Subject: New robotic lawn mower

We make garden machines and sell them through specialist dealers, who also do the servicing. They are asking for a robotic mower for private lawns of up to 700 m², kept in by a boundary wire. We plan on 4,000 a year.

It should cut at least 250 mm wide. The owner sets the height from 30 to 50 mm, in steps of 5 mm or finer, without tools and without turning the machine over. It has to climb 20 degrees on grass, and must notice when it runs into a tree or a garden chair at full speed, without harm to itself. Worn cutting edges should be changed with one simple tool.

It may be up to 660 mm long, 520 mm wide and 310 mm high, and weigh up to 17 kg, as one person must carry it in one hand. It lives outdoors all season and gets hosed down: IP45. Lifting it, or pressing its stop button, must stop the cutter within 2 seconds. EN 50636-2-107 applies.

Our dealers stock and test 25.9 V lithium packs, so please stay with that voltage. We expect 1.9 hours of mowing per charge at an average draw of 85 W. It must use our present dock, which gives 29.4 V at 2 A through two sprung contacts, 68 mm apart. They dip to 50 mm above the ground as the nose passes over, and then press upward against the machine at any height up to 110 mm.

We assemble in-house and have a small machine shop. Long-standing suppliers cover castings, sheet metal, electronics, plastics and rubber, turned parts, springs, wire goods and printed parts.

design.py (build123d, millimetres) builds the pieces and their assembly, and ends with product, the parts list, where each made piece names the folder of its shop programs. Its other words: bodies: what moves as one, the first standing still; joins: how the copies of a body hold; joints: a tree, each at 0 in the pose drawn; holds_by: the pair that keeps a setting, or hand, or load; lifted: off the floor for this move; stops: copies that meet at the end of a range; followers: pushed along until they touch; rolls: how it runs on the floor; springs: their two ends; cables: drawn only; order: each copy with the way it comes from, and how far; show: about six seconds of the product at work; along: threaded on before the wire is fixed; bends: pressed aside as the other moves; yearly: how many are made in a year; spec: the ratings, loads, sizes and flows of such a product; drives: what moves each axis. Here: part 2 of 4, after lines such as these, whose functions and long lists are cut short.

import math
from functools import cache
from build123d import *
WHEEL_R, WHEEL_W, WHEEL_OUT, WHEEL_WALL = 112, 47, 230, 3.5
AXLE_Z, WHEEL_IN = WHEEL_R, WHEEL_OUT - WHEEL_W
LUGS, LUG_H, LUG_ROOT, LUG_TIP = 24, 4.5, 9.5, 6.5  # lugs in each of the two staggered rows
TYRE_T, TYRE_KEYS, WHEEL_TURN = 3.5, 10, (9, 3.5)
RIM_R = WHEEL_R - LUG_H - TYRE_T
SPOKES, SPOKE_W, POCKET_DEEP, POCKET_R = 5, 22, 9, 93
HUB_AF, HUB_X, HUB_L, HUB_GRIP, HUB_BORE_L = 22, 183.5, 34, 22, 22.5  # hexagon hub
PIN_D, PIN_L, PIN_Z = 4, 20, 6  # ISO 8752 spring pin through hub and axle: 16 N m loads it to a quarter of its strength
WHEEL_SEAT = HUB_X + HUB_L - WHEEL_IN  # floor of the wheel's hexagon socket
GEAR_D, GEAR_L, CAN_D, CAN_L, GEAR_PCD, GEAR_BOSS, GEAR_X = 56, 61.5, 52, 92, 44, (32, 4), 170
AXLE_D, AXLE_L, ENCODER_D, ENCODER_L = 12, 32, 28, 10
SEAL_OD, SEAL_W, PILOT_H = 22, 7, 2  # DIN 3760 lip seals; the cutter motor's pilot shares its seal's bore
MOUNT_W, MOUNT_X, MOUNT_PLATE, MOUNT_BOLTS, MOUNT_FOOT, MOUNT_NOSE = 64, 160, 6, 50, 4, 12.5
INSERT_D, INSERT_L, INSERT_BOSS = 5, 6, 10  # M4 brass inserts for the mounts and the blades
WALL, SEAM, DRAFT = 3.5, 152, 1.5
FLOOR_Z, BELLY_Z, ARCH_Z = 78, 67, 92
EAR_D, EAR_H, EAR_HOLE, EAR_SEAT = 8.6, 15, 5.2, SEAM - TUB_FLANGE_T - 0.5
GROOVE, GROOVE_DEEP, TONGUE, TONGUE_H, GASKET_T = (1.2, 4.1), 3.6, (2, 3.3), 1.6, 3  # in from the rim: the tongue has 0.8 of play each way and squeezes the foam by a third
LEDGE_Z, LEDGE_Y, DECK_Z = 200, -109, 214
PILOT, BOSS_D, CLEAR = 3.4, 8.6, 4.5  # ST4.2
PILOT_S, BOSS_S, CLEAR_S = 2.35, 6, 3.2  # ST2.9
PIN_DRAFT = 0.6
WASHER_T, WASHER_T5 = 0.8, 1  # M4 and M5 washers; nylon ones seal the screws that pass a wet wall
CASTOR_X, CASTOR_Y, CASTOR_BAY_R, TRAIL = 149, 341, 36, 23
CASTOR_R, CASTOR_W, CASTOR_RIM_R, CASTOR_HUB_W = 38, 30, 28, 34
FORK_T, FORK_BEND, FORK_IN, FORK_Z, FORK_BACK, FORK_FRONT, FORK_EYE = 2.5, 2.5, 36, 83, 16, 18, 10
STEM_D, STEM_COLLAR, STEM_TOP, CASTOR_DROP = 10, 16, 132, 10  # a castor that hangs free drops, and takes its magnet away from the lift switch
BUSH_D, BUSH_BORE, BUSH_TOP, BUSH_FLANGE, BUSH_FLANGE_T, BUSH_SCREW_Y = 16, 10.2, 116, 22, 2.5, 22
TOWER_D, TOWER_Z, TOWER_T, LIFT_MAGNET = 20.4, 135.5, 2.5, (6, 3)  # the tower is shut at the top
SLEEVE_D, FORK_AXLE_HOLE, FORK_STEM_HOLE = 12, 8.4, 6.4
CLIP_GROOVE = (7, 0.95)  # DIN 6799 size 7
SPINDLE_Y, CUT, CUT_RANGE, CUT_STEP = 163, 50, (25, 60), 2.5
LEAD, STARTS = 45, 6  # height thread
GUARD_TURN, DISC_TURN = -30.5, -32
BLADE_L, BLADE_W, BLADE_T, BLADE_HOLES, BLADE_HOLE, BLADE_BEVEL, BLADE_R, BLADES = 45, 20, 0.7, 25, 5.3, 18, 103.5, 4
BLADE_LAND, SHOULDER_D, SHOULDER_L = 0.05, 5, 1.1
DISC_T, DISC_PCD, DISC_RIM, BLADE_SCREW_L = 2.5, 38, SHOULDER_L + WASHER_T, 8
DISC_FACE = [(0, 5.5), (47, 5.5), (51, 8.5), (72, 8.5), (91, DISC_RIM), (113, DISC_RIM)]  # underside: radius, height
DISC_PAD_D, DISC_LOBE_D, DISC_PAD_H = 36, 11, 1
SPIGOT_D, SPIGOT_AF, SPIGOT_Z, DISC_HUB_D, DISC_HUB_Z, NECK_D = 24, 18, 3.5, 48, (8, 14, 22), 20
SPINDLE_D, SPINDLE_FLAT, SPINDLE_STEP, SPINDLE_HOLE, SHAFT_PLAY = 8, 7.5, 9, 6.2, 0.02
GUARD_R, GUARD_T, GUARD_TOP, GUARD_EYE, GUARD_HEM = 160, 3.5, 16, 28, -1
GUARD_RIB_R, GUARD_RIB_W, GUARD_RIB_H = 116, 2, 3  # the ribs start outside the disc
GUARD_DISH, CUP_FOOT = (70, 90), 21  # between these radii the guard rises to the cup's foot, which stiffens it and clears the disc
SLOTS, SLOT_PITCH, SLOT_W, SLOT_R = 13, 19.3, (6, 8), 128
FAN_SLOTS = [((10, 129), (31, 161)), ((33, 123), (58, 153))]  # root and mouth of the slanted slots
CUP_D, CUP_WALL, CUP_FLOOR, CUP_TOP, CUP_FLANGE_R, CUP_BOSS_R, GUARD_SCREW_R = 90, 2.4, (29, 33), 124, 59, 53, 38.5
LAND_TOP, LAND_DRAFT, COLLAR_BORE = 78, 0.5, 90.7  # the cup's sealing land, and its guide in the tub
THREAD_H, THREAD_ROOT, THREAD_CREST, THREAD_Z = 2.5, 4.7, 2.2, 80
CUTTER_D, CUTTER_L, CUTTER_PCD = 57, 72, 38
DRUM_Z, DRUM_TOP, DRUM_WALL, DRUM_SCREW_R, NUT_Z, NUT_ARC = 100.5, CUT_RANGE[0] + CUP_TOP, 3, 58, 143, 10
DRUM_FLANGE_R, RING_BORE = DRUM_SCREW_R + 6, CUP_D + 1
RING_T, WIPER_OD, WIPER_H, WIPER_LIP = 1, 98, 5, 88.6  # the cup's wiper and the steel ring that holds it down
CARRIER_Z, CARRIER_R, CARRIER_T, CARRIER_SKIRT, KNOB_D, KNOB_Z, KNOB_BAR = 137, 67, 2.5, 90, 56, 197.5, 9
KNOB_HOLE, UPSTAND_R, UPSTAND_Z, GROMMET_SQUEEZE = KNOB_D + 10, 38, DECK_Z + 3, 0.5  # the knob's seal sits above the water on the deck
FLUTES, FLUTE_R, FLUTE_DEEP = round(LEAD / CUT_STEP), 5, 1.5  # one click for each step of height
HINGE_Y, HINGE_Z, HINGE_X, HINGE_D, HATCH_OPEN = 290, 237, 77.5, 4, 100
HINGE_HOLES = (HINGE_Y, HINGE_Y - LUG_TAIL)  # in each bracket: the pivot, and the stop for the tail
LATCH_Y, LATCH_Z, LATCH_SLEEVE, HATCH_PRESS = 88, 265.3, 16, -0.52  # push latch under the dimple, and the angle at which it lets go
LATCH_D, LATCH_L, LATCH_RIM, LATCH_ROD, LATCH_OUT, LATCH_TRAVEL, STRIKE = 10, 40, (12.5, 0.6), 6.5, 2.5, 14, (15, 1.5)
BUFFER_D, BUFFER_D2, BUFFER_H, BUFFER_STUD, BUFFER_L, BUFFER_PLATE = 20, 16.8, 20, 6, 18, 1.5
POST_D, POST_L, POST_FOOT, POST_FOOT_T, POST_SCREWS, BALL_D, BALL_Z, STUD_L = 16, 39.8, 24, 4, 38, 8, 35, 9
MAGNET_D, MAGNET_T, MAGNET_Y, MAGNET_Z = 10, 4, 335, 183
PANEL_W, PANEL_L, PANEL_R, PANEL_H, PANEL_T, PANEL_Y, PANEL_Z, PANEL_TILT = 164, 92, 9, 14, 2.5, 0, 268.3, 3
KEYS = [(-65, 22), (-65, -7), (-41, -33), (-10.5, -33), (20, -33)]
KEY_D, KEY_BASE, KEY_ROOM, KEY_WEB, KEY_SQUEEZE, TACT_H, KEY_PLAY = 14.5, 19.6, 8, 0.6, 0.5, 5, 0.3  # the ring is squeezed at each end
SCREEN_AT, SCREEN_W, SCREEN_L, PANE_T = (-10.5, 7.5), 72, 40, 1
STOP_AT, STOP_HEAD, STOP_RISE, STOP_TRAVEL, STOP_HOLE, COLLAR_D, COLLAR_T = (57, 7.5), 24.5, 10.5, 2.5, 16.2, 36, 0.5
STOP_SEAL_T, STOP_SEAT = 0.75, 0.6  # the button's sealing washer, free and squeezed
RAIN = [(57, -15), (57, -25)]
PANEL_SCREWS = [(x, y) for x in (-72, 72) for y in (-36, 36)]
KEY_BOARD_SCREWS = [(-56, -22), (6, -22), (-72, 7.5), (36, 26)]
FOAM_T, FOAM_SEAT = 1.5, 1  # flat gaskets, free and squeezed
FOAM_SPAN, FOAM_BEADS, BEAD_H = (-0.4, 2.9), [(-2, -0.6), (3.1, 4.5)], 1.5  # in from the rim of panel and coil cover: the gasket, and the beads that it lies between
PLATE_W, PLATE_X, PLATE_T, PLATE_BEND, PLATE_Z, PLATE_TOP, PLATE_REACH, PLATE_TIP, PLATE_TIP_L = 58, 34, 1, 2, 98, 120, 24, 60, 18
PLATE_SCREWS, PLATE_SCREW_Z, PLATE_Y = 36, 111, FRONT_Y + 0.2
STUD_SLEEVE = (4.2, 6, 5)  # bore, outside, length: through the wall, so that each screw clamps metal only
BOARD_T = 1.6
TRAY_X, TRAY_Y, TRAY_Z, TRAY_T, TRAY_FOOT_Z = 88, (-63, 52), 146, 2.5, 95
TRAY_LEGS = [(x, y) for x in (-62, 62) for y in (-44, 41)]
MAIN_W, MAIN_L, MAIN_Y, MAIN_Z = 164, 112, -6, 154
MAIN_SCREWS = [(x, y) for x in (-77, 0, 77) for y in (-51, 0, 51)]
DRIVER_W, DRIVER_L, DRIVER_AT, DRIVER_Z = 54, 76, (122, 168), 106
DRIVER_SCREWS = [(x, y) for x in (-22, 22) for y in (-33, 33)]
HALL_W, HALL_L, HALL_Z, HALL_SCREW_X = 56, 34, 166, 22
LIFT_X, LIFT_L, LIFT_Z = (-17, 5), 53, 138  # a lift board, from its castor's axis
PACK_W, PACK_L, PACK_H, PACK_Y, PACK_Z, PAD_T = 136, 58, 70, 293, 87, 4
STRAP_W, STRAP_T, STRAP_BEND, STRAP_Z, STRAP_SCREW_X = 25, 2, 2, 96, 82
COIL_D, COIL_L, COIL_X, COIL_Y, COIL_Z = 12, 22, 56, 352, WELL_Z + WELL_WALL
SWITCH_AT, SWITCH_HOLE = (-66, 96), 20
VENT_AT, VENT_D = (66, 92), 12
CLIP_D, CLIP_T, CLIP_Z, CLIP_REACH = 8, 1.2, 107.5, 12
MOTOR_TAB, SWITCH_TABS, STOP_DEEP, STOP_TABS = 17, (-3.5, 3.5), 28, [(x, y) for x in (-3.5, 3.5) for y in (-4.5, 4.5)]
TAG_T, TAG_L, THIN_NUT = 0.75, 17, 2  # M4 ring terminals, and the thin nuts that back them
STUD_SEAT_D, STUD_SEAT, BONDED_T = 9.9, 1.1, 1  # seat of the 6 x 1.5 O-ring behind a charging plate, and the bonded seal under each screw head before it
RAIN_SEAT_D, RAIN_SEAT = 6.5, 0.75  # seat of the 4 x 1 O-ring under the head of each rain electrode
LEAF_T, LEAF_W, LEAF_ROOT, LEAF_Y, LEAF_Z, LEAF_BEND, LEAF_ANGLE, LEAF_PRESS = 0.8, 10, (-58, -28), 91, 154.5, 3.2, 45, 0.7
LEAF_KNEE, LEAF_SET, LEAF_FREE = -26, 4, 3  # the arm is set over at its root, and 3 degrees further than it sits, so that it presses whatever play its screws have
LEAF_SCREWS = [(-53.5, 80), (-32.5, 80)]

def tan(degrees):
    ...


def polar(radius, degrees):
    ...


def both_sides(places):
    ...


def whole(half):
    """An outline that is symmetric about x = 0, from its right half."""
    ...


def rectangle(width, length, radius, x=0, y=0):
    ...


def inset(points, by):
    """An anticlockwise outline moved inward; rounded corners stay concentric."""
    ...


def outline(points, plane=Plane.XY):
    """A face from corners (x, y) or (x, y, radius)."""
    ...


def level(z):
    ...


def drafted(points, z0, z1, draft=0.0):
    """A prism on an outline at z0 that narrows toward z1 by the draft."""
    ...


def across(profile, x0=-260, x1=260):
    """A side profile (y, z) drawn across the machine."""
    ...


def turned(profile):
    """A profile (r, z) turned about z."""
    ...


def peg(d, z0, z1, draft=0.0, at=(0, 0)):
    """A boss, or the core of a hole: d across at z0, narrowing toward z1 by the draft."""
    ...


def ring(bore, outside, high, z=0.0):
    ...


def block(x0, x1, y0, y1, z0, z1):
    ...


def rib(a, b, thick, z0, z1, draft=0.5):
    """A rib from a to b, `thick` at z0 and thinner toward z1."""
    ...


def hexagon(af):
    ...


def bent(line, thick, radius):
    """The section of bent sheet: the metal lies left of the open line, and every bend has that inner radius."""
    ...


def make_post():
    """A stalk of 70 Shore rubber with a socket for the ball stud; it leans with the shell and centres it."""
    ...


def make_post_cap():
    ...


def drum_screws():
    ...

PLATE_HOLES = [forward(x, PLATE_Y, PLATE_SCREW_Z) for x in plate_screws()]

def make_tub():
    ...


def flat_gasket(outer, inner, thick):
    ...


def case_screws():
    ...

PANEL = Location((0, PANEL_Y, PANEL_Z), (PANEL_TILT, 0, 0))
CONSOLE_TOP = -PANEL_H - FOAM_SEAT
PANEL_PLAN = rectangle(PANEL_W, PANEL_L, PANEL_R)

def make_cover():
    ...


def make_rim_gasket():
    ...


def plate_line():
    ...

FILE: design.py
def make_charging_plate():
    with BuildPart() as plate:
        add(across(bent(plate_line(), PLATE_T, PLATE_BEND), -PLATE_W / 2, PLATE_W / 2))
        with BuildSketch(Plane.XZ):
            with Locations(*[(k * PLATE_SCREWS / 2, PLATE_SCREW_Z - PLATE_Z) for k in (1, -1)]):
                Circle(CLEAR / 2)
        extrude(amount=-2 * PLATE_T, mode=Mode.SUBTRACT)
    return plate.part


def strap_line():
    wide, high, foot = PACK_W / 2 + 0.5, PACK_Z + PACK_H + PAD_T * 0.7 - STRAP_Z, STRAP_SCREW_X + 8
    return [(-foot, 0), (-wide, 0), (-wide, high), (wide, high), (wide, 0), (foot, 0)]


def make_battery_strap():
    with BuildPart() as strap:
        extrude(outline(bent(strap_line(), STRAP_T, STRAP_BEND), Plane.XZ), STRAP_W / 2, both=True)
        with GridLocations(2 * STRAP_SCREW_X, 0, 2, 1):
            Hole(CLEAR / 2)
    return strap.part


PAD_PLAN = rectangle(PACK_W - 16, STRAP_W, 3)


def make_battery_pad():
    with BuildPart() as pad:
        with BuildSketch():
            add(outline(PAD_PLAN))
        extrude(amount=PAD_T)
    return pad.part


def make_board_tray():
    """A table over the gearmotors for the main board, with a tongue for the height detent."""
    top = TRAY_Z + TRAY_T
    x0, x1 = LEAF_ROOT[0] - 4, LEAF_ROOT[1] + 4
    plan = [(TRAY_X, TRAY_Y[0], 6), (TRAY_X, TRAY_Y[1], 6), (x1 + 8, TRAY_Y[1], 5), (x1, LEAF_Y - 2, 3), (x0, LEAF_Y - 2, 3), (x0 - 16, TRAY_Y[1], 5), (-TRAY_X, TRAY_Y[1], 6), (-TRAY_X, TRAY_Y[0], 6)]
    posts = [(x, MAIN_Y + y) for x, y in MAIN_SCREWS]
    with BuildPart() as tray:
        add(drafted(plan, TRAY_Z, top))
        add([drafted(rectangle(56, 52, 6, x, -8), TRAY_Z - 1, top + 1) for x in (38, -38)], mode=Mode.SUBTRACT)
        add([peg(16, TRAY_Z, TRAY_FOOT_Z, 1, at) for at in TRAY_LEGS])
        add([peg(11.4, top, TRAY_FOOT_Z + TRAY_T, 1, at) for at in TRAY_LEGS], mode=Mode.SUBTRACT)
        add([peg(CLEAR, TRAY_FOOT_Z - 1, top, 0, at) for at in TRAY_LEGS], mode=Mode.SUBTRACT)
        add([peg(BOSS_S, top, MAIN_Z, 1, at) for at in posts] + [peg(BOSS_S, TRAY_Z, TRAY_Z - 3, 1, at) for at in posts])
        add([peg(BOSS_S, TRAY_Z, TRAY_Z - 9, 1, at) for at in LEAF_SCREWS])
        add([peg(PILOT_S, MAIN_Z, MAIN_Z - 9.4, PIN_DRAFT, at) for at in posts] + [peg(PILOT_S, top, top - 10, PIN_DRAFT, at) for at in LEAF_SCREWS], mode=Mode.SUBTRACT)
    return tray.part


# ---------------------------------------------------------------- drive wheels and castors
def pocket_plan():
    """One pocket between two spokes."""
    half = 180 / SPOKES
    corner = half - math.degrees(math.asin(SPOKE_W / 2 / POCKET_R))
    return [(SPOKE_W / 2 / math.sin(math.radians(half)), 0, 12), (*polar(POCKET_R, -corner), 9), (*polar(POCKET_R + 1.5, -corner / 3), 50), (*polar(POCKET_R + 1.5, corner / 3), 50), (*polar(POCKET_R, corner), 9)]


def tyre_key():
    return drafted(rectangle(2.4, 4, 0, RIM_R, 0), 0, WHEEL_W - 10, 0.6)


def make_drive_wheel():
    face, grip = WHEEL_W - 1.5, WHEEL_SEAT - HUB_GRIP
    lean = WHEEL_W * tan(0.6)
    with BuildPart() as room:
        add(turned([(0, 0), (RIM_R - 2.8, 0), (RIM_R - 2.8 - lean, face - WHEEL_WALL, 2), (0, face - WHEEL_WALL)]))
        with PolarLocations(0, SPOKES, 180 / SPOKES):
            add(drafted(inset(pocket_plan(), -WHEEL_WALL), face, face - POCKET_DEEP - WHEEL_WALL, 12), mode=Mode.SUBTRACT)
        add(peg(30, grip, face, -0.6), mode=Mode.SUBTRACT)
        with PolarLocations(0, SPOKES):
            add(rib((13, 0), (RIM_R, 0), 2, grip + 1, face, -0.6), mode=Mode.SUBTRACT)
    with BuildPart() as wheel:
        add(turned([(0, 0), (RIM_R + lean / 2, 0), (RIM_R - lean / 2, WHEEL_W), (RIM_R - 2.5, WHEEL_W), (RIM_R - 4, face), (19, face), (17, WHEEL_W), (0, WHEEL_W)]))
        with PolarLocations(0, TYRE_KEYS, 180 / TYRE_KEYS):
            add(tyre_key())
        add(room.part, mode=Mode.SUBTRACT)
        with PolarLocations(0, SPOKES, 180 / SPOKES):
            add(drafted(inset(pocket_plan(), -0.2), face + 1, face - POCKET_DEEP, 12), mode=Mode.SUBTRACT)
        add(drafted(hexagon(HUB_AF + 0.1), WHEEL_SEAT, grip - 1, -0.5), mode=Mode.SUBTRACT)
        add([peg(22, WHEEL_SEAT + WHEEL_WALL, WHEEL_W + 1, -5), peg(6.6, grip, WHEEL_W)], mode=Mode.SUBTRACT)
    return wheel.part


def make_tyre():
    """Moulded over the rim and its keys."""
    base, middle, lean = WHEEL_R - LUG_H, WHEEL_W / 2, WHEEL_W / 2 * tan(0.6)
    lug = [(base - 1.5, -LUG_ROOT / 2 - 0.5), (WHEEL_R, -LUG_TIP / 2, 1.5), (WHEEL_R, LUG_TIP / 2, 1.5), (base - 1.5, LUG_ROOT / 2 + 0.5)]
    with BuildPart() as tyre:
        add(turned([(RIM_R + lean, 0), (base - lean, 0), (base, middle), (base - lean, WHEEL_W), (RIM_R - lean, WHEEL_W)]))
        with PolarLocations(0, LUGS):
            add(drafted(lug, middle, WHEEL_W, 0.6))
        with PolarLocations(0, LUGS, 180 / LUGS):
            add(drafted(lug, middle, 0, 0.6))
        with PolarLocations(0, TYRE_KEYS, 180 / TYRE_KEYS):
            add(tyre_key(), mode=Mode.SUBTRACT)
    return tyre.part


def make_wheel_hub():
    with BuildPart() as hub:
        with BuildSketch():
            RegularPolygon(HUB_AF / 2, 6, major_radius=False)
        extrude(amount=HUB_L)
        add(turned([(0, 0), (HUB_AF / 2 - 0.3, 0), (HUB_AF / 2 + 2.7, 3), (HUB_AF / 2 + 2.7, HUB_L - 3), (HUB_AF / 2 - 0.3, HUB_L), (0, HUB_L)]), mode=Mode.INTERSECT)
        add(turned([(0, 0), (AXLE_D / 2 + 0.5, 0), (AXLE_D / 2, 0.5), (AXLE_D / 2, HUB_BORE_L), (3, HUB_BORE_L + (AXLE_D / 2 - 3) * tan(20)), (3, HUB_L), (0, HUB_L)]), mode=Mode.SUBTRACT)  # M6 at the outer end
        with BuildSketch(Plane.XZ):
            with Locations((0, PIN_Z)):
                Circle(PIN_D / 2)
        extrude(amount=HUB_AF, both=True, mode=Mode.SUBTRACT)
    return hub.part


def make_motor_mount():
    """The bell outside the tub wall that the gearbox is flanged to. It stands on the tub's pad."""
    face = GEAR_X - MOUNT_X
    top, bore, gland = face + MOUNT_PLATE, GEAR_D / 2 + 0.15, GEAR_D / 2 + 2.45
    pilot, floor, nose = GEAR_BOSS[0] / 2 + 0.1, face + GEAR_BOSS[1] + 0.2, face + MOUNT_NOSE
    with BuildPart() as mount:
        add(drafted(rectangle(MOUNT_W, MOUNT_W, 4), 0, MOUNT_FOOT, 1))
        add(turned([(0, 0), (bore + 3.3, 0), (bore + 3, top, 2), (0, top)]))
        add(peg(SEAL_OD + 6, top, nose, 1))
        add(turned([(0, 0), (gland, 0), (gland, 1.6), (bore + 0.14, 1.6), (bore, face), (pilot + 0.4, face), (pilot, face + 0.4), (pilot - 0.04, floor), (SEAL_OD / 2 - 1.5, floor),
                    (SEAL_OD / 2 - 1.5, nose - SEAL_W), (SEAL_OD / 2, nose - SEAL_W), (SEAL_OD / 2, nose - 0.6), (SEAL_OD / 2 + 0.3, nose), (0, nose)]), mode=Mode.SUBTRACT)
        with GridLocations(MOUNT_BOLTS, MOUNT_BOLTS, 2, 2):
            Hole(CLEAR / 2)
        with PolarLocations(GEAR_PCD / 2, 4, 45):
            Hole(2.75)
    return mount.part


def fork_line():
    low = CASTOR_R - FORK_EYE - 2
    return [(-FORK_IN / 2, low), (-FORK_IN / 2, FORK_Z), (FORK_IN / 2, FORK_Z), (FORK_IN / 2, low)]


def fork_side():
    """A leg of the fork from the side: straight past the bend, then tapering to the eye."""
    knee = FORK_Z - 10
    return [(-FORK_BACK, knee, 6), (TRAIL - 6, CASTOR_R - FORK_EYE, FORK_EYE), (TRAIL + 16, CASTOR_R - FORK_EYE, FORK_EYE), (FORK_FRONT, knee, 6)]


def make_castor_fork():
    with BuildPart() as fork:
        extrude(outline(bent(fork_line(), FORK_T, FORK_BEND), Plane.XZ), 50, both=True)
        add(across([*fork_side(), (FORK_FRONT, 90), (-FORK_BACK, 90)]), mode=Mode.INTERSECT)
        Hole(FORK_STEM_HOLE / 2)
        with BuildSketch(Plane.YZ):
            with Locations((TRAIL, CASTOR_R)):
                Circle(FORK_AXLE_HOLE / 2)
        extrude(amount=FORK_IN, both=True, mode=Mode.SUBTRACT)
    return fork.part


STEM_FOOT = FORK_Z + FORK_T
BUSH_Z = ARCH_Z - BUSH_FLANGE_T
STEM_SEAT, STEM_GROOVE, STEM_L, STEM_TAP, STEM_DRILL = BUSH_Z - STEM_FOOT, BUSH_TOP + CASTOR_DROP - STEM_FOOT, STEM_TOP - STEM_FOOT, 12, 17
MAGNET_SEAT = LIFT_MAGNET[0] + 0.1


def stem_line():
    """The stem's outside, from its foot up: the collar that carries the bush, and the journal."""
    r = STEM_D / 2
    return [(STEM_COLLAR / 2 - 0.4, 0), (STEM_COLLAR / 2, 0.4), (STEM_COLLAR / 2, STEM_SEAT), (r, STEM_SEAT), (r, STEM_L - 0.6), (r - 0.6, STEM_L)]


def make_castor_stem():
    floor = STEM_L - LIFT_MAGNET[1]
    with BuildPart() as stem:
        add(turned([(3, 0), *stem_line(), (0, STEM_L), (0, STEM_DRILL + 1.5), (2.5, STEM_DRILL), (2.5, STEM_TAP), (3, STEM_TAP)]))  # M6 in the foot
        add(turned([(0, STEM_L), (MAGNET_SEAT / 2, STEM_L), (MAGNET_SEAT / 2, floor), (0, floor - MAGNET_SEAT / 2 * tan(20))]), mode=Mode.SUBTRACT)
        add(ring(CLIP_GROOVE[0], STEM_COLLAR, CLIP_GROOVE[1], STEM_GROOVE), mode=Mode.SUBTRACT)
    return stem.part


def make_castor_bush():
    """The stem turns and slides in it, and its flange rests on the stem's collar."""
    bore, r, top = BUSH_BORE / 2, BUSH_D / 2, BUSH_TOP - BUSH_Z
    tip = r - (top - BUSH_FLANGE_T) * tan(0.5)
    with BuildPart() as bush:
        with BuildSketch():
            Circle(BUSH_FLANGE / 2)
            SlotOverall(2 * BUSH_SCREW_Y + 9, 9, rotation=90)
        extrude(amount=BUSH_FLANGE_T)
        add(turned([(0, BUSH_FLANGE_T), (r, BUSH_FLANGE_T), (tip, top - 0.5), (tip - 0.5, top), (0, top)]))
        add(turned([(0, 0), (bore + 0.6, 0), (bore, 0.6), (bore, top), (0, top)]), mode=Mode.SUBTRACT)
        with GridLocations(0, 2 * BUSH_SCREW_Y, 1, 2):
            Hole(CLEAR_S / 2)
    return bush.part


# ---------------------------------------------------------------- cutter and height screw
TURN_PER_MM = 360 / LEAD
CUP_BOSSES = [polar(CUP_BOSS_R, 45 + 90 * k) for k in range(4)]
GUARD_SCREWS = [polar(GUARD_SCREW_R, 45 + 90 * k) for k in range(4)]
CUTTER_SCREWS = [polar(CUTTER_PCD / 2, 45 + 90 * k) for k in range(4)]
DISC_SCREWS = [polar(DISC_PCD / 2, 120 * k) for k in range(3)]
PIVOTS = [polar(BLADE_R, 360 * k / BLADES) for k in range(BLADES)]


def make_blade():
    """Its origin is the pivot hole; the spare hole lets a worn blade be turned end for end."""
    land, run = BLADE_LAND, (BLADE_T - BLADE_LAND) / tan(BLADE_BEVEL)
    with BuildPart() as blade:
        add(across([(-BLADE_W / 2, 0), (BLADE_W / 2, 0), (BLADE_W / 2, land), (BLADE_W / 2 - run, BLADE_T), (run - BLADE_W / 2, BLADE_T), (-BLADE_W / 2, land)], (BLADE_HOLES - BLADE_L) / 2, (BLADE_HOLES + BLADE_L) / 2))
        with Locations((0, 0), (BLADE_HOLES, 0)):
            Hole(BLADE_HOLE / 2)
    return blade.part


def make_disc():
    with BuildPart() as disc:
        add(turned(bent(DISC_FACE, DISC_T, 2)))
        add([peg(INSERT_BOSS, DISC_RIM + DISC_T, DISC_RIM + INSERT_L, 1, at) for at in PIVOTS])  # with inserts in them, one key changes a blade from below
        with BuildSketch(level(DISC_FACE[0][1])):  # a pad round the hub, with a lobe under each screw
            Circle(DISC_PAD_D / 2)
            with Locations(*DISC_SCREWS):
                Circle(DISC_LOBE_D / 2)
        extrude(amount=-DISC_PAD_H)
        with BuildSketch():
            Circle(SPIGOT_D / 2 + 0.1)
            Rectangle(SPIGOT_D + 1, SPIGOT_AF + 0.2, mode=Mode.INTERSECT)
            with Locations(*DISC_SCREWS):
                Circle(CLEAR / 2)
            with Locations(*PIVOTS):
                Circle(INSERT_D / 2)
        extrude(amount=20, mode=Mode.SUBTRACT)
    return disc.part


def disc_hub_line():
    low, high, top = DISC_HUB_Z
    return [(SPIGOT_D / 2 - 0.5, SPIGOT_Z), (SPIGOT_D / 2, SPIGOT_Z + 0.5), (SPIGOT_D / 2, low), (DISC_HUB_D / 2, low), (DISC_HUB_D / 2, high), (NECK_D / 2, high), (NECK_D / 2, top - 0.5), (NECK_D / 2 - 0.5, top)]


def make_disc_hub():
    low, high, top = DISC_HUB_Z
    with BuildPart() as hub:
        add(turned([(SPINDLE_HOLE / 2, SPIGOT_Z), *disc_hub_line(), (SPINDLE_D / 2 + 0.4, top), (SPINDLE_D / 2, top - 0.4), (SPINDLE_D / 2, SPINDLE_STEP), (SPINDLE_HOLE / 2, SPINDLE_STEP)]))
        add([block(-15, 15, *sorted((side * SPIGOT_AF / 2, side * 15)), 0, low) for side in (1, -1)], mode=Mode.SUBTRACT)
        with Locations(*DISC_SCREWS):
            Hole(2)  # M4
        with BuildSketch(Plane.YZ):
            with Locations((0, (high + top) / 2)):
                Circle(2)  # M4, on the shaft's flat
        extrude(amount=-NECK_D, mode=Mode.SUBTRACT)
    return hub.part


def guard_slot(root, mouth, widths):
    way = Vector(*mouth) - Vector(*root)
    slot = [(0, widths[0] / 2, widths[0] / 2 - 0.4), (0, -widths[0] / 2, widths[0] / 2 - 0.4), (way.length, -widths[1] / 2), (way.length, widths[1] / 2)]
    return Pos(*root) * Rot(0, 0, math.degrees(math.atan2(way.Y, way.X))) * drafted(slot, GUARD_TOP + 1, GUARD_HEM - 1, -1)


def guard_line():
    return [(GUARD_EYE, CUP_FOOT), (GUARD_DISH[0], CUP_FOOT), (GUARD_DISH[1], GUARD_TOP), (GUARD_R - 0.8, GUARD_TOP), (GUARD_R, GUARD_HEM)]


def make_guard():
    under = GUARD_TOP - GUARD_T
    rows = [(k - (SLOTS - 1) / 2) * SLOT_PITCH for k in range(SLOTS)]
    chord = lambda radius, y: math.sqrt(max(radius ** 2 - y ** 2, 0))
    with BuildPart() as guard:
        add(turned(bent(guard_line()[::-1], GUARD_T, 2)))
        with BuildSketch(level(under)):  # a rib along each tooth
            for y in (y + SLOT_PITCH / 2 for y in rows[:-1]):
                with Locations((0, y)):
                    Rectangle(2 * chord(GUARD_R, y), GUARD_RIB_W)
            for angle in (90, 90 - 17, 90 + 17, 90 - 30, 90 + 30):
                Rectangle(2 * GUARD_R, GUARD_RIB_W, rotation=angle)
            Circle(GUARD_R - GUARD_T + 1, mode=Mode.INTERSECT)
            Circle(GUARD_RIB_R, mode=Mode.SUBTRACT)
        extrude(amount=-GUARD_RIB_H)
        add([guard_slot((side * chord(SLOT_R, y), y), (side * (chord(GUARD_R, y) + 10), y), SLOT_W) for y in rows for side in (1, -1)], mode=Mode.SUBTRACT)
        add([guard_slot((i * a[0], j * a[1]), (i * b[0], j * b[1]), (7, 15)) for a, b in FAN_SLOTS for i in (1, -1) for j in (1, -1)], mode=Mode.SUBTRACT)
        with Locations(*GUARD_SCREWS):
            Hole(CLEAR / 2)
    return guard.part


def thread_ridge():
    """One start of the cup's right-hand height thread."""
    root, crest = CUP_D / 2 - 1, CUP_D / 2 + THREAD_H
    foot, tip = (THREAD_ROOT + (THREAD_ROOT - THREAD_CREST) / THREAD_H) * TURN_PER_MM / 2, THREAD_CREST * TURN_PER_MM / 2
    spot = lambda r, a: Vector(*polar(r, a), THREAD_Z)
    arc = lambda r0, a0, r1, a1: Edge.make_three_point_arc(spot(r0, a0), spot((r0 + r1) / 2, (a0 + a1) / 2), spot(r1, a1))
    section = Face(Wire([arc(root, -foot, crest, -tip), arc(crest, -tip, crest, tip), arc(crest, tip, root, foot), arc(root, foot, root, -foot)]))
    high = CUP_TOP + 1 - THREAD_Z
    return Solid.extrude_linear_with_rotation(section, (0, 0, THREAD_Z), (0, 0, high), high * TURN_PER_MM)

def make_motor_cup():
    r, (low, high), flange = CUP_D / 2, CUP_FLOOR, CUP_TOP + 3
    seal, foot = high - PILOT_H - 0.5 - SEAL_W, r - (LAND_TOP - CUP_FOOT - 3) * tan(LAND_DRAFT)
    with BuildPart() as cup:
        add(Rot(0, 0, 45) * turned([(0, CUP_FOOT), (foot - 1, CUP_FOOT), (foot, CUP_FOOT + 3), (r, LAND_TOP), (r, CUP_TOP), (CUP_FLANGE_R, CUP_TOP), (CUP_FLANGE_R, flange), (0, flange)]))
        ridge = thread_ridge()
        add([Rot(0, 0, 360 * k / STARTS) * ridge for k in range(STARTS)])
        add(turned([(0, high), (r - CUP_WALL - 0.7, high, 1.5), (r - CUP_WALL + 0.3, flange), (0, flange)]), mode=Mode.SUBTRACT)
        add(turned([(0, CUP_FOOT), (foot - 2.8, CUP_FOOT), (foot - 3, low), (SEAL_OD / 2 + 3, low), (SEAL_OD / 2 + 2.9, seal), (0, seal)]), mode=Mode.SUBTRACT)
        add([peg(BOSS_D, low, CUP_FOOT, 0.6, at) for at in GUARD_SCREWS] + [peg(BOSS_D, flange, CARRIER_Z, 0.6, at) for at in CUP_BOSSES])
        add(turned([(0, seal), (SEAL_OD / 2 + 0.3, seal), (SEAL_OD / 2, seal + 0.6), (SEAL_OD / 2, high), (0, high)]), mode=Mode.SUBTRACT)
        add([peg(PILOT, CUP_FOOT, high - 1.8, PIN_DRAFT, at) for at in GUARD_SCREWS] + [peg(PILOT, CARRIER_Z, CUP_TOP + 1.5, PIN_DRAFT, at) for at in CUP_BOSSES], mode=Mode.SUBTRACT)
        add([peg(CLEAR, low, high, 0, at) for at in CUTTER_SCREWS], mode=Mode.SUBTRACT)
    return cup.part


def nut_lug():
    """A short piece of the female thread, in the middle of a groove of the cup."""
    pitch, tip, back = LEAD / STARTS, CUP_D / 2 + 0.3, CUP_D / 2 + THREAD_H + 1.2
    half = lambda r: (pitch - THREAD_ROOT + (r - CUP_D / 2) * (THREAD_ROOT - THREAD_CREST) / THREAD_H) / 2 - 0.15
    section = outline([(tip, -half(tip)), (back, -half(back)), (back, half(back)), (tip, half(tip))], Plane.XZ).outer_wire()
    return Solid.make_loft([Pos(0, 0, NUT_Z + a / TURN_PER_MM) * Rot(0, 0, a) * section for a in (-NUT_ARC / 2, 0, NUT_ARC / 2)])


def make_drum():
    bore = CUP_D / 2 + THREAD_H + 0.3
    foot, head = bore + (NUT_Z - DRUM_Z) * tan(0.6), bore + DRUM_WALL - 0.3
    with BuildPart() as drum:
        add(turned([(foot, DRUM_Z), (DRUM_FLANGE_R, DRUM_Z), (DRUM_FLANGE_R, DRUM_Z + 3), (foot + DRUM_WALL, DRUM_Z + 3, 1.5), (head, DRUM_TOP), (bore + 0.1, DRUM_TOP), (bore, NUT_Z)]))
        with PolarLocations(0, 8, 22.5):
            add(Solid.make_loft([outline(rectangle(long, thick, 0, bore + 1.5 + long / 2, 0), level(z)).outer_wire() for z, long, thick in ((DRUM_Z + 1, 12, 2.4), (DRUM_TOP - 6, 3, 1.4))]))
        with PolarLocations(0, STARTS, GUARD_TURN + (NUT_Z - CUT - THREAD_Z) * TURN_PER_MM + 180 / STARTS):
            add(nut_lug())
        with Locations(*drum_screws()):
            Hole(CLEAR / 2)
    return drum.part


def make_seal_ring():
    with BuildPart() as part:
        with BuildSketch():
            Circle(DRUM_FLANGE_R)
            Circle(RING_BORE / 2, mode=Mode.SUBTRACT)
            with Locations(*drum_screws()):
                Circle(CLEAR / 2, mode=Mode.SUBTRACT)
        extrude(amount=RING_T)
    return part.part


def carrier_r(z):
    return CARRIER_R + (CARRIER_Z + CARRIER_T - z) * tan(0.6)


def knob_r(z):
    return KNOB_D / 2 + (KNOB_Z - z) * tan(0.6)


def make_height_knob():
    """The ribbed carrier on top of the cup: a fluted skirt for the detent, and a neck that rises through the cover to a grip."""
    top, t = CARRIER_Z + CARRIER_T, CARRIER_T
    grip = rectangle(KNOB_D - 8, 13, 5)
    with BuildPart() as knob:
        add(turned([(0, KNOB_Z - t), (KNOB_D / 2 - t, KNOB_Z - t), (knob_r(CARRIER_Z) - t, CARRIER_Z), (CARRIER_R - 3.2, CARRIER_Z), (carrier_r(CARRIER_SKIRT) - 3.2, CARRIER_SKIRT), (carrier_r(CARRIER_SKIRT), CARRIER_SKIRT),
                    (CARRIER_R, top), (knob_r(top), top, 1.5), (KNOB_D / 2, KNOB_Z, 2), (0, KNOB_Z)]))
        add(drafted(grip, KNOB_Z - 1, KNOB_Z + KNOB_BAR, 3))
        fillet(knob.edges().group_by(Axis.Z)[-1], 2)
        add(drafted(inset(grip, t), KNOB_Z - t, KNOB_Z + KNOB_BAR - t, 3), mode=Mode.SUBTRACT)
        add(drafted([(KNOB_D / 2 - 8, 0), (KNOB_D / 2 - 16, 2.5), (KNOB_D / 2 - 16, -2.5)], KNOB_Z + KNOB_BAR - 0.5, KNOB_Z + KNOB_BAR), mode=Mode.SUBTRACT)  # pointer
        add([turned([(r - 1, top), (r + 1, top), (r + 0.85, top + 5), (r - 0.85, top + 5)]) for r in (46, CARRIER_R - 4.5)])
        with PolarLocations(0, 8, 22.5):
            add(rib((KNOB_D / 2, 0), (CARRIER_R - 4.5, 0), 2, top, top + 4.5, 1.5))
        with BuildSketch(level(CARRIER_Z)):  # windows for cooling air and the motor's lead
            for angle in range(0, 360, 90):
                SlotArc(CenterArc((0, 0), 37.5, angle - 7, 14), 10)
        extrude(amount=t, mode=Mode.SUBTRACT)
        with PolarLocations(CARRIER_R + FLUTE_R - FLUTE_DEEP, FLUTES, -90 - GUARD_TURN):
            add(Pos(0, 0, top) * Rot(0, -0.6, 0) * peg(2 * FLUTE_R, 1, CARRIER_SKIRT - top - 1), mode=Mode.SUBTRACT)
        add([peg(CLEAR, CARRIER_Z, top, 0, at) for at in CUP_BOSSES], mode=Mode.SUBTRACT)
    return knob.part


def make_knob_seal():
    """A grommet, drawn as moulded: its groove is wider across than the cover's hole and narrower than the wall, and its lip wipes the knob's neck."""
    hole, lip, nip = KNOB_HOLE / 2 + GROMMET_SQUEEZE, KNOB_D / 2 - 0.4, GROMMET_SQUEEZE / 2
    with BuildPart() as seal:
        add(turned([(hole - 3, -WALL - 1.5), (hole + 0.6, -WALL - 1.5), (hole + 1.6, nip - WALL), (hole, nip - WALL), (hole, -nip), (hole + 3.6, -nip), (hole + 3.2, 1.5), (hole - 2, 1.5),
                    (lip + 0.8, 2.7), (lip, 2.3), (lip, 1.6), (hole - 3, 0.2)]))
    return seal.part


def leaf_line():
    """The detent's arm in plan, on its side away from the carrier: out from the root to a nose that lies in a flute."""
    nose = SPINDLE_Y - carrier_r(LEAF_Z + LEAF_W / 2 - CUT) + FLUTE_DEEP + LEAF_PRESS
    peak = nose + (LEAF_BEND + LEAF_T) * (1 / math.cos(math.radians(LEAF_ANGLE)) - 1) - LEAF_T / math.cos(math.radians(LEAF_ANGLE))
    tail = polar(7, -LEAF_ANGLE)
    flank = (peak - LEAF_Y + LEAF_KNEE * tan(LEAF_SET)) / (tan(LEAF_ANGLE) - tan(LEAF_SET))
    return [(LEAF_ROOT[0], LEAF_Y), (LEAF_KNEE, LEAF_Y), (-flank, peak - flank * tan(LEAF_ANGLE)), (0, peak), (tail[0], peak + tail[1])]


def leaf_foot():
    return [(LEAF_Y + LEAF_T, LEAF_Z + 1), (LEAF_Y + LEAF_T, TRAY_Z + TRAY_T), (LEAF_SCREWS[0][1] - 6, TRAY_Z + TRAY_T)][::-1]


def make_detent_leaf():
    with BuildPart() as leaf:
        add(drafted(bent(leaf_line(), LEAF_T, LEAF_BEND), LEAF_Z, LEAF_Z + LEAF_W))
        add(across(bent(leaf_foot(), LEAF_T, LEAF_BEND), *LEAF_ROOT))
        add([peg(CLEAR_S, TRAY_Z, LEAF_Z, 0, at) for at in LEAF_SCREWS], mode=Mode.SUBTRACT)
    return leaf.part


# ---------------------------------------------------------------- key panel and boards
KEY_BOARD_Z = -PANEL_T - KEY_ROOM


def make_panel():
    with BuildPart() as panel:
        add(drafted(PANEL_PLAN, -PANEL_H, 0, 1))
        fillet(panel.edges().group_by(Axis.Z)[-1], 2)
        add(drafted(inset(PANEL_PLAN, PANEL_T), -PANEL_H, -PANEL_T, 1), mode=Mode.SUBTRACT)
        add([peg(BOSS_S, CONSOLE_TOP, -1, -0.6, at) for at in PANEL_SCREWS] + [peg(BOSS_S, KEY_BOARD_Z, -1, -0.6, at) for at in KEY_BOARD_SCREWS])
        add([peg(PILOT_S, CONSOLE_TOP, -PANEL_T, PIN_DRAFT, at) for at in PANEL_SCREWS] + [peg(PILOT_S, KEY_BOARD_Z, -1.8, PIN_DRAFT, at) for at in KEY_BOARD_SCREWS], mode=Mode.SUBTRACT)
        with BuildSketch():
            with Locations(*KEYS):
                Circle(KEY_D / 2 + 0.25)
            with Locations(STOP_AT):
                Circle(STOP_HOLE / 2)
            with Locations(*RAIN):
                Circle(2.1)
            with Locations(SCREEN_AT):
                RectangleRounded(SCREEN_W - 4, SCREEN_L - 4, 1)
        extrude(amount=-PANEL_T, mode=Mode.SUBTRACT)
        add([peg(RAIN_SEAT_D, 0, -RAIN_SEAT, 0, at) for at in RAIN], mode=Mode.SUBTRACT)
        add(drafted(rectangle(SCREEN_W + 0.3, SCREEN_L + 0.3, 1.1, *SCREEN_AT), -PANEL_T + 1.5, 1), mode=Mode.SUBTRACT)
    return panel.part


def make_pane():
    with BuildPart() as pane:
        with BuildSketch():
            RectangleRounded(SCREEN_W, SCREEN_L, 1)
        extrude(amount=PANE_T)
    return pane.part


def make_key():
    """A silicone cap on a web; its ring, squeezed between board and panel round a tactile switch, seals the key's hole."""
    r, base = KEY_D / 2, KEY_BASE / 2
    with BuildPart() as key:
        add(turned([(0, KEY_BOARD_Z + TACT_H + KEY_PLAY), (2, KEY_BOARD_Z + TACT_H + KEY_PLAY), (2.3, -PANEL_T - KEY_WEB), (base - 1.5, -PANEL_T - KEY_WEB),
                    (base - 1.4, KEY_BOARD_Z - KEY_SQUEEZE), (base, KEY_BOARD_Z - KEY_SQUEEZE), (base - 0.1, KEY_SQUEEZE - PANEL_T), (base - 1.4, KEY_SQUEEZE - PANEL_T), (base - 1.5, -PANEL_T),
                    (r, -PANEL_T), (r, 0.6, 0.8), (r / 2, 1.1, 20), (0, 1.1)]))
    return key.part


def panel_gasket_plan():
    return [inset(PANEL_PLAN, by) for by in FOAM_SPAN]


def make_panel_gasket():
    return flat_gasket(*panel_gasket_plan(), FOAM_T)


def bare_board(plan, holes):
    with BuildPart() as board:
        with BuildSketch():
            add(outline(plan))
            with Locations(*holes):
                Circle(CLEAR_S / 2, mode=Mode.SUBTRACT)
        extrude(amount=BOARD_T)
    return board.part


MAIN_PLAN, DRIVER_PLAN, HALL_PLAN = rectangle(MAIN_W, MAIN_L, 2), rectangle(DRIVER_W, DRIVER_L, 2), rectangle(HALL_W, HALL_L, 2)
KEY_PLAN = [(42, -42.8, 2), (42, 32, 2), (-77, 32, 2), (-77, -30, 2), (-66, -30, 2), (-66, -42.8, 2)]
HALL_SCREWS = both_sides([(HALL_SCREW_X, 0)])
LIFT_PLAN, LIFT_SCREWS = rectangle(LIFT_X[1] - LIFT_X[0], LIFT_L, 3, sum(LIFT_X) / 2), [(0, BUSH_SCREW_Y), (0, -BUSH_SCREW_Y)]


def make_main_board():
    return bare_board(MAIN_PLAN, MAIN_SCREWS)


def make_cutter_board():
    return bare_board(DRIVER_PLAN, DRIVER_SCREWS)


def make_key_board():
    return bare_board(KEY_PLAN, KEY_BOARD_SCREWS)


def make_bump_board():
    return bare_board(HALL_PLAN, HALL_SCREWS)


def make_lift_board():
    return bare_board(LIFT_PLAN, LIFT_SCREWS)


# ---------------------------------------------------------------- standard parts
HEADS = {("pan", 2.9): (5.5, 2.4), ("pan", 4): (8, 3.1), ("pan", 4.2): (8, 3.5), ("cap", 4): (7, 4), ("cap", 5): (8.5, 5),
         ("button", 4): (7.6, 2.2), ("button", 6): (10.5, 3.3), ("button", 8): (14, 4.4)}
NUTS = {3: (5.5, 2.4, 4), 4: (7, 3.2, 5), 6: (10, 5.2, 7), 8: (13, 6.8, 9.2)}  # across flats, height, height with a nylon ring


def screw(kind, d, length, shoulder=None):
    """Its origin lies under the head. A pan head has a cross recess, the others a hexagon socket; sizes in tenths are pointed, for plastics."""
    wide, high = HEADS[kind, d]
    crown = {"pan": [(wide / 2, 0.5 * high, 0.3 * high), (0.31 * wide, high)], "cap": [(wide / 2, 0.9 * high), (0.45 * wide, high)], "button": [(wide / 2, 0.3 * high, 0.15 * high), (0.38 * wide, 0.75 * high, high), (0.22 * wide, high)]}[kind]
    tip = [(0.1 * d, -length), (d / 2, 0.8 * d - length)] if d % 1 else [(0.39 * d, -length), (d / 2, 0.12 * d - length)]
    neck = [(d / 2, -shoulder[1]), (shoulder[0] / 2, -shoulder[1]), (shoulder[0] / 2, 0)] if shoulder else [(d / 2, 0)]
    with BuildPart() as part:
        add(turned([(0, -length), *tip, *neck, (wide / 2, 0), *crown, (0, high)]))
        with BuildSketch(level(high)):
            if kind == "pan":
                Rectangle(0.52 * wide, 0.12 * wide)
                Rectangle(0.12 * wide, 0.52 * wide)
            else:
                RegularPolygon(0.31 * d if kind == "button" else 0.4 * d, 6, major_radius=False)
        extrude(amount=-0.58 * high, mode=Mode.SUBTRACT)
    return part.part


def make_hinge_screw():
    with BuildPart() as part:
        add(turned([(0, -7), (1.2, -7), (1.5, -6.7), (1.5, 0), (HINGE_D / 2, 0), (HINGE_D / 2, 6), (3.5, 6), (3.5, 8.7), (3.2, 9), (0, 9)]))
        add(drafted(hexagon(2), 7.5, 9), mode=Mode.SUBTRACT)
    return part.part


def set_screw(d, length):
    with BuildPart() as part:
        add(turned([(0, -length), (0.39 * d, -length), (d / 2, 0.12 * d - length), (d / 2, 0), (0, 0)]))
        add(drafted(hexagon(d / 2), -2.3, 0), mode=Mode.SUBTRACT)
    return part.part


def nut(d, locking=False, high=None):
    af, high, ringed = NUTS[d][0], high or NUTS[d][1], NUTS[d][2]
    with BuildPart() as part:
        with BuildSketch():
            RegularPolygon(af / 2, 6, major_radius=False)
        extrude(amount=high)
        add(turned([(0, 0), (af / 2, 0), (0.6 * af, 0.08 * af), (0.6 * af, high - 0.08 * af), (af / 2, high), (0, high)]), mode=Mode.INTERSECT)
        if locking:
            add(turned([(0, high), (0.47 * af, high), (0.4 * af, ringed), (0, ringed)]))
        Hole(d / 2)
    return part.part


def make_spring_pin():
    with BuildPart() as pin:
        with Locations((0, 0, -PIN_L / 2)):
            Cylinder(PIN_D / 2, PIN_L)
            chamfer(pin.edges().filter_by(GeomType.CIRCLE), 0.75, 0.4)
            Cylinder(PIN_D / 2 - 0.8, PIN_L, mode=Mode.SUBTRACT)
        with Locations((0, -PIN_D / 2, -PIN_L / 2)):
            Box(0.48, PIN_D, PIN_L, mode=Mode.SUBTRACT)
    return pin.part


def o_ring(bore, cord):
    with BuildPart() as part:
        Torus((bore + cord) / 2, cord / 2)
    return part.part


def lip_seal(shaft, dust_lip=False):
    """DIN 3760 type A, or AS with the dust lip; its air side lies on z = 0."""
    r, out = shaft / 2, SEAL_OD / 2
    air_side = [(r + 1.4, 1.3), (r, 0.7), (r, 0.3)] * dust_lip
    with BuildPart() as part:
        add(turned([(out - 0.35, 0), (out, 0.7), (out, SEAL_W - 0.7), (out - 0.35, SEAL_W), (out - 1.3, SEAL_W), (out - 1.4, 2), (r + 2.1, 2), (r + 2.5, 5.6), (r + 1.6, 6.6), (r, 5), (r + 1.4, 2), *air_side, (r + 1.5, 0)]))
    return part.part


def make_wiper():
    """Drawn as sold: the lower lip scrapes the cup clean, the upper one seals."""
    lip, out, heel = WIPER_LIP / 2, WIPER_OD / 2 + 0.3, CUP_D / 2 + 1.4
    half = [(out, 1.5), (out - 0.6, WIPER_H / 2), (heel, WIPER_H / 2), (heel, 1.3), (lip + 0.5, 2.3), (lip, 1.7)]
    with BuildPart() as part:
        add(Pos(0, 0, WIPER_H / 2) * turned([*half, (heel - 0.7, 0), *((r, -z) for r, z in half[::-1])]))
    return part.part


def make_buffer_stud():
    with BuildPart() as stud:
        with Locations((0, 0, BUFFER_L / 2)):
            Cylinder(BUFFER_STUD / 2, BUFFER_L)
        chamfer(stud.edges().group_by(Axis.Z)[-1], BUFFER_STUD * 0.1)
        with Locations((0, 0, -BUFFER_PLATE / 2)):
            Cylinder(BUFFER_D / 2 - 1, BUFFER_PLATE)
    return stud.part


def make_buffer_foot():
    with BuildPart() as foot:
        with Locations((0, 0, -BUFFER_H / 2)):
            Cone(BUFFER_D2 / 2, BUFFER_D / 2, BUFFER_H)
        fillet(foot.edges().group_by(Axis.Z)[0], 0.06 * BUFFER_D)
        with Locations((0, 0, -BUFFER_PLATE / 2)):
            Cylinder(BUFFER_D / 2 - 1, BUFFER_PLATE, mode=Mode.SUBTRACT)  # rubber reaches round the plate's edge
    return foot.part


def make_vent():
    """Its membrane lies under the cap, and an O-ring in the groove under its hexagon."""
    with BuildPart() as vent:
        add([drafted(hexagon(18), 0, 3.5), turned([(0, -10), (VENT_D / 2, -10), (VENT_D / 2, 3.5), (8, 3.5), (8, 7.5, 1.5), (0, 7.5)])])  # M12 x 1.5
        add([peg(7, -10, 3), ring(VENT_D, VENT_D + 3.9, 1.1)], mode=Mode.SUBTRACT)
        with PolarLocations(7, 6):
            add(block(-1.5, 1.5, -1.5, 1.5, 3.5, 5), mode=Mode.SUBTRACT)
    return vent.part


def make_vent_nut():
    with BuildPart() as part:
        with BuildSketch():
            RegularPolygon(7.5, 6, major_radius=False)
            Circle(VENT_D / 2, mode=Mode.SUBTRACT)
        extrude(amount=2.8)
    return part.part


def make_e_clip():
    with BuildPart() as part:
        with BuildSketch():
            Circle(7)
            Circle(CLIP_GROOVE[0] / 2, mode=Mode.SUBTRACT)
            add(outline([(0, 2.9), (0, -2.9), (8, -3.4), (8, 3.4)]), mode=Mode.SUBTRACT)
        extrude(amount=0.9)
    return part.part


def make_ball_stud():
    """Its origin is the middle of the ball; the M5 thread points up."""
    with BuildPart() as stud:
        Sphere(BALL_D / 2)
        add([peg(5, 0, STUD_L + 7), drafted(hexagon(8), STUD_L - 3, STUD_L)])
    return stud.part


def make_ring_terminal():
    with BuildPart() as terminal:
        with BuildSketch():
            Circle(4)
            with Locations((4, 0)):
                Rectangle(8, 2.8)
            Circle(2.15, mode=Mode.SUBTRACT)
        extrude(amount=TAG_T)
        with BuildSketch(Plane.YZ.offset(7)):
            with Locations((0, 1.65)):
                Circle(2.15)
        extrude(amount=TAG_L - 7)
    return terminal.part


def make_cable_clip():
    out = CLIP_D / 2 + CLIP_T
    with BuildPart() as clip:
        with BuildSketch(Plane.XZ):
            with Locations((0, out)):
                Circle(out)
            Rectangle(CLIP_REACH + 5, 2 * CLIP_T, align=Align.MIN)
            with Locations((0, out)):
                Circle(CLIP_D / 2, mode=Mode.SUBTRACT)
        extrude(amount=5, both=True)
        with Locations((CLIP_REACH, 0)):
            Hole(2.2)
    return clip.part


# ---------------------------------------------------------------- bought units
def motor_face(part, pilot, pcd, thread, deep, shaft):
    """Adds a motor's pilot, tapped holes and shaft bore to its case."""
    holes = [peg(thread, -deep, 0, 0, polar(pcd / 2, 45 + 90 * k)) for k in range(4)]
    return part.fuse(peg(pilot[0], 0, pilot[1])).cut(peg(shaft + 0.1, -20, pilot[1]), *holes)


def make_gearbox():
    with BuildPart() as box:
        add(motor_face(turned([(0, -GEAR_L), (GEAR_D / 2 - 0.4, -GEAR_L), (GEAR_D / 2, 0.4 - GEAR_L), (GEAR_D / 2, -0.4), (GEAR_D / 2 - 0.4, 0), (0, 0)]), GEAR_BOSS, GEAR_PCD, 5, 10, AXLE_D))
    return box.part


def make_wheel_motor():
    end = -GEAR_L - CAN_L
    with BuildPart() as motor:
        add(turned([(0, end), (CAN_D / 2, end, 1.5), (CAN_D / 2, -GEAR_L), (0, -GEAR_L)]))
        with Locations((MOTOR_TAB, 0, end - 2.5), (-MOTOR_TAB, 0, end - 2.5)):
            Box(0.5, 4.8, 7)
    return motor.part


def make_encoder():
    """The cap on the motor's tail, with a magnet ring and two Hall switches in it."""
    end = -GEAR_L - CAN_L
    with BuildPart() as encoder:
        add(turned([(0, end - ENCODER_L), (ENCODER_D / 2, end - ENCODER_L, 1.5), (ENCODER_D / 2, end), (0, end)]))
    return encoder.part


def make_axle():
    """The gearmotor's shaft, ordered stainless, round for the lip seal and with a cross hole for the hub's pin."""
    r = (AXLE_D - SHAFT_PLAY) / 2
    with BuildPart() as axle:
        add(turned([(0, -20), (r, -20), (r, AXLE_L - 0.8), (r - 0.8, AXLE_L), (0, AXLE_L)]))
        with BuildSketch(Plane.YZ):
            with Locations((0, HUB_X + PIN_Z - GEAR_X)):
                Circle(PIN_D / 2)
        extrude(amount=AXLE_D, both=True, mode=Mode.SUBTRACT)
    return axle.part


def make_cutter_motor():
    with BuildPart() as motor:
        add(motor_face(turned([(0, -CUTTER_L), (CUTTER_D / 2, -CUTTER_L, 3), (CUTTER_D / 2, 0, 1), (0, 0)]), (SEAL_OD - 0.1, PILOT_H), CUTTER_PCD, 4, 8, SPINDLE_D))
    return motor.part


def make_spindle():
    r, step = (SPINDLE_D - SHAFT_PLAY) / 2, CUP_FLOOR[1] - SPINDLE_STEP
    with BuildPart() as spindle:
        add(turned([(0, -20), (r, -20), (r, step - 0.3), (r - 0.2, step), (3, step), (3, step + 14), (2.4, step + 14.6), (0, step + 14.6)]))  # M6 at the end
        add(block(SPINDLE_FLAT - SPINDLE_D / 2, SPINDLE_D, -SPINDLE_D, SPINDLE_D, step - 13, step), mode=Mode.SUBTRACT)
    return spindle.part


def make_castor_tyre():
    with BuildPart() as tyre:
        add(turned([(CASTOR_RIM_R, -CASTOR_W / 2), (CASTOR_R - 3, -CASTOR_W / 2, 4), (CASTOR_R + 0.6, 0, 22), (CASTOR_R - 3, CASTOR_W / 2, 4), (CASTOR_RIM_R, CASTOR_W / 2)]))
    return tyre.part


def make_castor_hub():
    half = [(SLEEVE_D / 2 + 0.1, CASTOR_HUB_W / 2), (10, CASTOR_HUB_W / 2), (11, CASTOR_W / 2), (CASTOR_RIM_R - 5, CASTOR_W / 2 - 0.5), (CASTOR_RIM_R - 5, CASTOR_W / 2 - 3), (CASTOR_RIM_R - 3.8, CASTOR_W / 2 - 3), (CASTOR_RIM_R - 3.8, CASTOR_W / 2), (CASTOR_RIM_R, CASTOR_W / 2)]
    with BuildPart() as hub:
        add(turned([*half, *((r, -z) for r, z in half[::-1])]))
    return hub.part


def make_battery():
    with BuildPart() as pack:
        add(drafted(rectangle(PACK_W, PACK_L, 6), 0, PACK_H))
        fillet(pack.edges().filter_by(Plane.XY), 3)
    return pack.part


def make_display():
    with BuildPart() as display:
        add(drafted(rectangle(SCREEN_W + 4, SCREEN_L + 6, 1), 0, KEY_ROOM - 0.5))
    return display.part


def make_stop_body():
    with BuildPart() as body:
        add(turned([(0, -STOP_DEEP), (8, -STOP_DEEP), (8, STOP_SEAT), (9.5, STOP_SEAT), (9.5, 2.5, 0.8), (6.7, 2.5), (6.7, -1 - STOP_TRAVEL), (0, -1 - STOP_TRAVEL)]))  # M16 x 1 below the collar
        with Locations(*[(x, y, -STOP_DEEP - 3) for x, y in STOP_TABS]):
            Box(2.8, 0.5, 6)
    return body.part


def make_stop_head():
    r = STOP_HEAD / 2
    with BuildPart() as head:
        add(turned([(0, -1), (6.55, -1), (6.55, 2.6 + STOP_TRAVEL), (r, 2.6 + STOP_TRAVEL, 0.8), (r, STOP_RISE - 0.8, 2), (r - 4, STOP_RISE, 6), (0, STOP_RISE)]))
        with BuildSketch(level(STOP_RISE)):  # twist to release
            for angle in (0, 120, 240):
                SlotArc(CenterArc((0, 0), 6, angle, 70), 1)
        extrude(amount=-0.5, mode=Mode.SUBTRACT)
    return head.part


def make_stop_nut():
    with BuildPart() as part:
        with BuildSketch():
            Circle(10)
            Circle(8, mode=Mode.SUBTRACT)
            with PolarLocations(10, 12):
                Circle(1, mode=Mode.SUBTRACT)
        extrude(amount=-4)
    return part.part


def make_latch_barrel():
    """Its ribs, 0.25 proud as sold, are drawn as crushed in the hole"""
    r, bore, (rim, rim_t) = LATCH_D / 2 - 0.15, LATCH_ROD / 2 + 0.1, LATCH_RIM
    with BuildPart() as barrel:
        add(turned([(0, -LATCH_L), (r - 0.8, -LATCH_L), (r, 0.8 - LATCH_L), (r, 0), (rim / 2, 0), (rim / 2, rim_t), (bore, rim_t), (bore, 2 - LATCH_L), (0, 2 - LATCH_L)]))
        with PolarLocations(LATCH_D / 2, 4):
            add(block(-0.4, 0.02, -0.4, 0.4, -2 - 0.6 * LATCH_L, -2))
    return barrel.part


def make_switch_body():
    r = SWITCH_HOLE / 2 - 0.15
    with BuildPart() as body:
        add(turned([(0, -14), (r, -14), (r, 0), (11.5, 0), (11.5, 2, 1), (0, 2)]))
        add(across(whole([(r - 0.2, -13), (r + 0.9, -2.9), (r + 0.15, -2.2), (r - 1, -2.2)]), -2.5, 2.5))  # sprung wings
        Sphere(8.5, mode=Mode.SUBTRACT)
        with Locations(*[(0, y, -18) for y in SWITCH_TABS]):
            Box(4.8, 0.8, 8)
    return body.part


def make_switch_rocker():
    with BuildPart() as rocker:
        Sphere(8.3)
        add(across([(-9, -5), (9, -5), (9, 1.8), (0, 1.8), (-9, 1.8 + 9 * tan(20))], -9, 9), mode=Mode.INTERSECT)
    return rocker.part


# ---------------------------------------------------------------- places
UP = Rot(180, 0, 0)  # a screw that is driven from below
SIDES = [Rot(0, 0, turn) * Location((0, 0, AXLE_Z), (0, 90, 0)) for turn in (0, 180)]  # right, left: z runs out along the axle
WHEELS = [side * Rot(0, 0, turn) for side, turn in zip(SIDES, WHEEL_TURN)]
MOUNT_CORNERS = [(x * MOUNT_BOLTS / 2, y * MOUNT_BOLTS / 2) for x in (1, -1) for y in (1, -1)]
GEAR_SCREWS = [side * Pos(*polar(GEAR_PCD / 2, 45 + 90 * k), GEAR_X + MOUNT_PLATE) for side in SIDES for k in range(4)]
CASTORS = [Pos(*at) for at in both_sides([(CASTOR_X, CASTOR_Y)])]
LIFTS = [castor * Pos(0, 0, LIFT_Z) * Rot(0, 0, turn) for castor, turn in zip(CASTORS, (0, 180))]
ROLLERS = [castor * Pos(0, TRAIL, CASTOR_R) * Rot(0, turn, 0) for castor, turn in zip(CASTORS, (90, -90))]
CENTRE = Pos(0, SPINDLE_Y)
CUP, DISC = (CENTRE * Pos(0, 0, CUT) * Rot(0, 0, turn) for turn in (GUARD_TURN, DISC_TURN))
BLADE_PLACES = [DISC * Rot(0, 0, 360 * k / BLADES) * Pos(BLADE_R, 0) for k in range(BLADES)]
HINGES = [Pos(side * HINGE_X, y, HINGE_Z) * Rot(0, -90 * side, 0) for y in HINGE_HOLES for side in (1, -1)]
STOP = PANEL * Pos(*STOP_AT, COLLAR_T)
SWITCH, VENT, LATCH = Pos(*SWITCH_AT, DECK_Z), Pos(*VENT_AT, DECK_Z), Pos(0, LATCH_Y, LATCH_Z)
MAIN, DRIVER, HALL, KEY_BOARD = Pos(0, MAIN_Y, MAIN_Z), Pos(*DRIVER_AT, DRIVER_Z), Pos(0, MAGNET_Y, HALL_Z - BOARD_T), PANEL * Pos(0, 0, KEY_BOARD_Z - BOARD_T)
PLATE_STUDS = [at * Pos(0, 0, -STUD_SLEEVE[2]) * UP * Rot(0, 0, 90) for at in PLATE_HOLES]  # inside the front wall
RAIN_STUDS = [PANEL * Pos(*at, -PANEL_T) * UP for at in RAIN]
STUDS = [*PLATE_STUDS, *RAIN_STUDS]
LUG_SEATS = [stud * Pos(0, 0, WASHER_T + THIN_NUT) for stud in STUDS]
TAGS = [*LUG_SEATS[1:3], *LUG_SEATS[4:]]

if __name__ == "__main__":
    screw_13, screw_16, case_screw, small_screw = screw("pan", 4.2, 13), screw("pan", 4.2, 16), screw("pan", 4.2, 19), screw("pan", 2.9, 9.5)
    lock_nut, key, encoder, lift_board = nut(4, True), make_key(), make_encoder(), make_lift_board()
    mount, gearbox, wheel_motor, axle, hub, wheel, tyre = make_motor_mount(), make_gearbox(), make_wheel_motor(), make_axle(), make_wheel_hub(), make_drive_wheel(), make_tyre()
    fork, stem, castor_tyre, castor_hub, bush = make_castor_fork(), make_castor_stem(), make_castor_tyre(), make_castor_hub(), make_castor_bush()
    blade, plate, post, post_cap, stud = make_blade(), make_charging_plate(), make_post(), make_post_cap(), make_ball_stud()
    gear_screw, mount_bolt, motor_screw, disc_screw = screw("cap", 5, 14), screw("cap", 4, 10), screw("pan", 4, 10), screw("button", 4, 10)
    blade_screw, plate_screw, electrode = screw("button", 4, BLADE_SCREW_L, (SHOULDER_D, SHOULDER_L)), screw("pan", 4, 16), screw("button", 4, 12)
    wheel_screw, fork_screw, castor_bolt, panel_screw = screw("button", 6, 16), screw("button", 6, 12), screw("button", 8, 55), screw("pan", 2.9, 13)
    hub_pin, axle_seal, mount_seal, wheel_washer = make_spring_pin(), lip_seal(AXLE_D, dust_lip=True), o_ring(GEAR_D, 2), ring(6.4, 18, 1.6)
    lift_magnet, e_clip, sleeve, castor_nut = ring(0, *LIFT_MAGNET), make_e_clip(), ring(8.2, SLEEVE_D, FORK_IN, -FORK_IN / 2), nut(8, True)
    washer, gear_washer, back_nut, castor_washer = ring(4.3, 9, WASHER_T), ring(5.3, 10, WASHER_T5), nut(4, high=THIN_NUT), ring(8.4, 16, 1.6)
    tag, clip, coil = make_ring_terminal(), make_cable_clip(), ring(0, COIL_D, COIL_L)
    insert_4, insert_5, insert_6 = ring(4, INSERT_D, INSERT_L, -INSERT_L), ring(5, 6, 8, -8), ring(6, 7, 8, -8)
    hinge_screw, hinge_nut, buffer, buffer_stud = make_hinge_screw(), nut(3, True), make_buffer_foot(), make_buffer_stud()
    stud_seal, stud_sleeve, rain_seal, bonded_seal = o_ring(STUD_SLEEVE[1], 1.5), ring(*STUD_SLEEVE), o_ring(4, 1), ring(4, 7, BONDED_T)
    assembly = Compound(children=[
        Location() * make_tub(),  # Tub-1
        Location() * make_cover(),  # Cover-1
        Pos(0, 0, SEAM - GROOVE_DEEP) * make_rim_gasket(),  # Rim gasket-1
        *[Pos(*at, EAR_SEAT) * UP * case_screw for at in case_screws()],  # Case screw
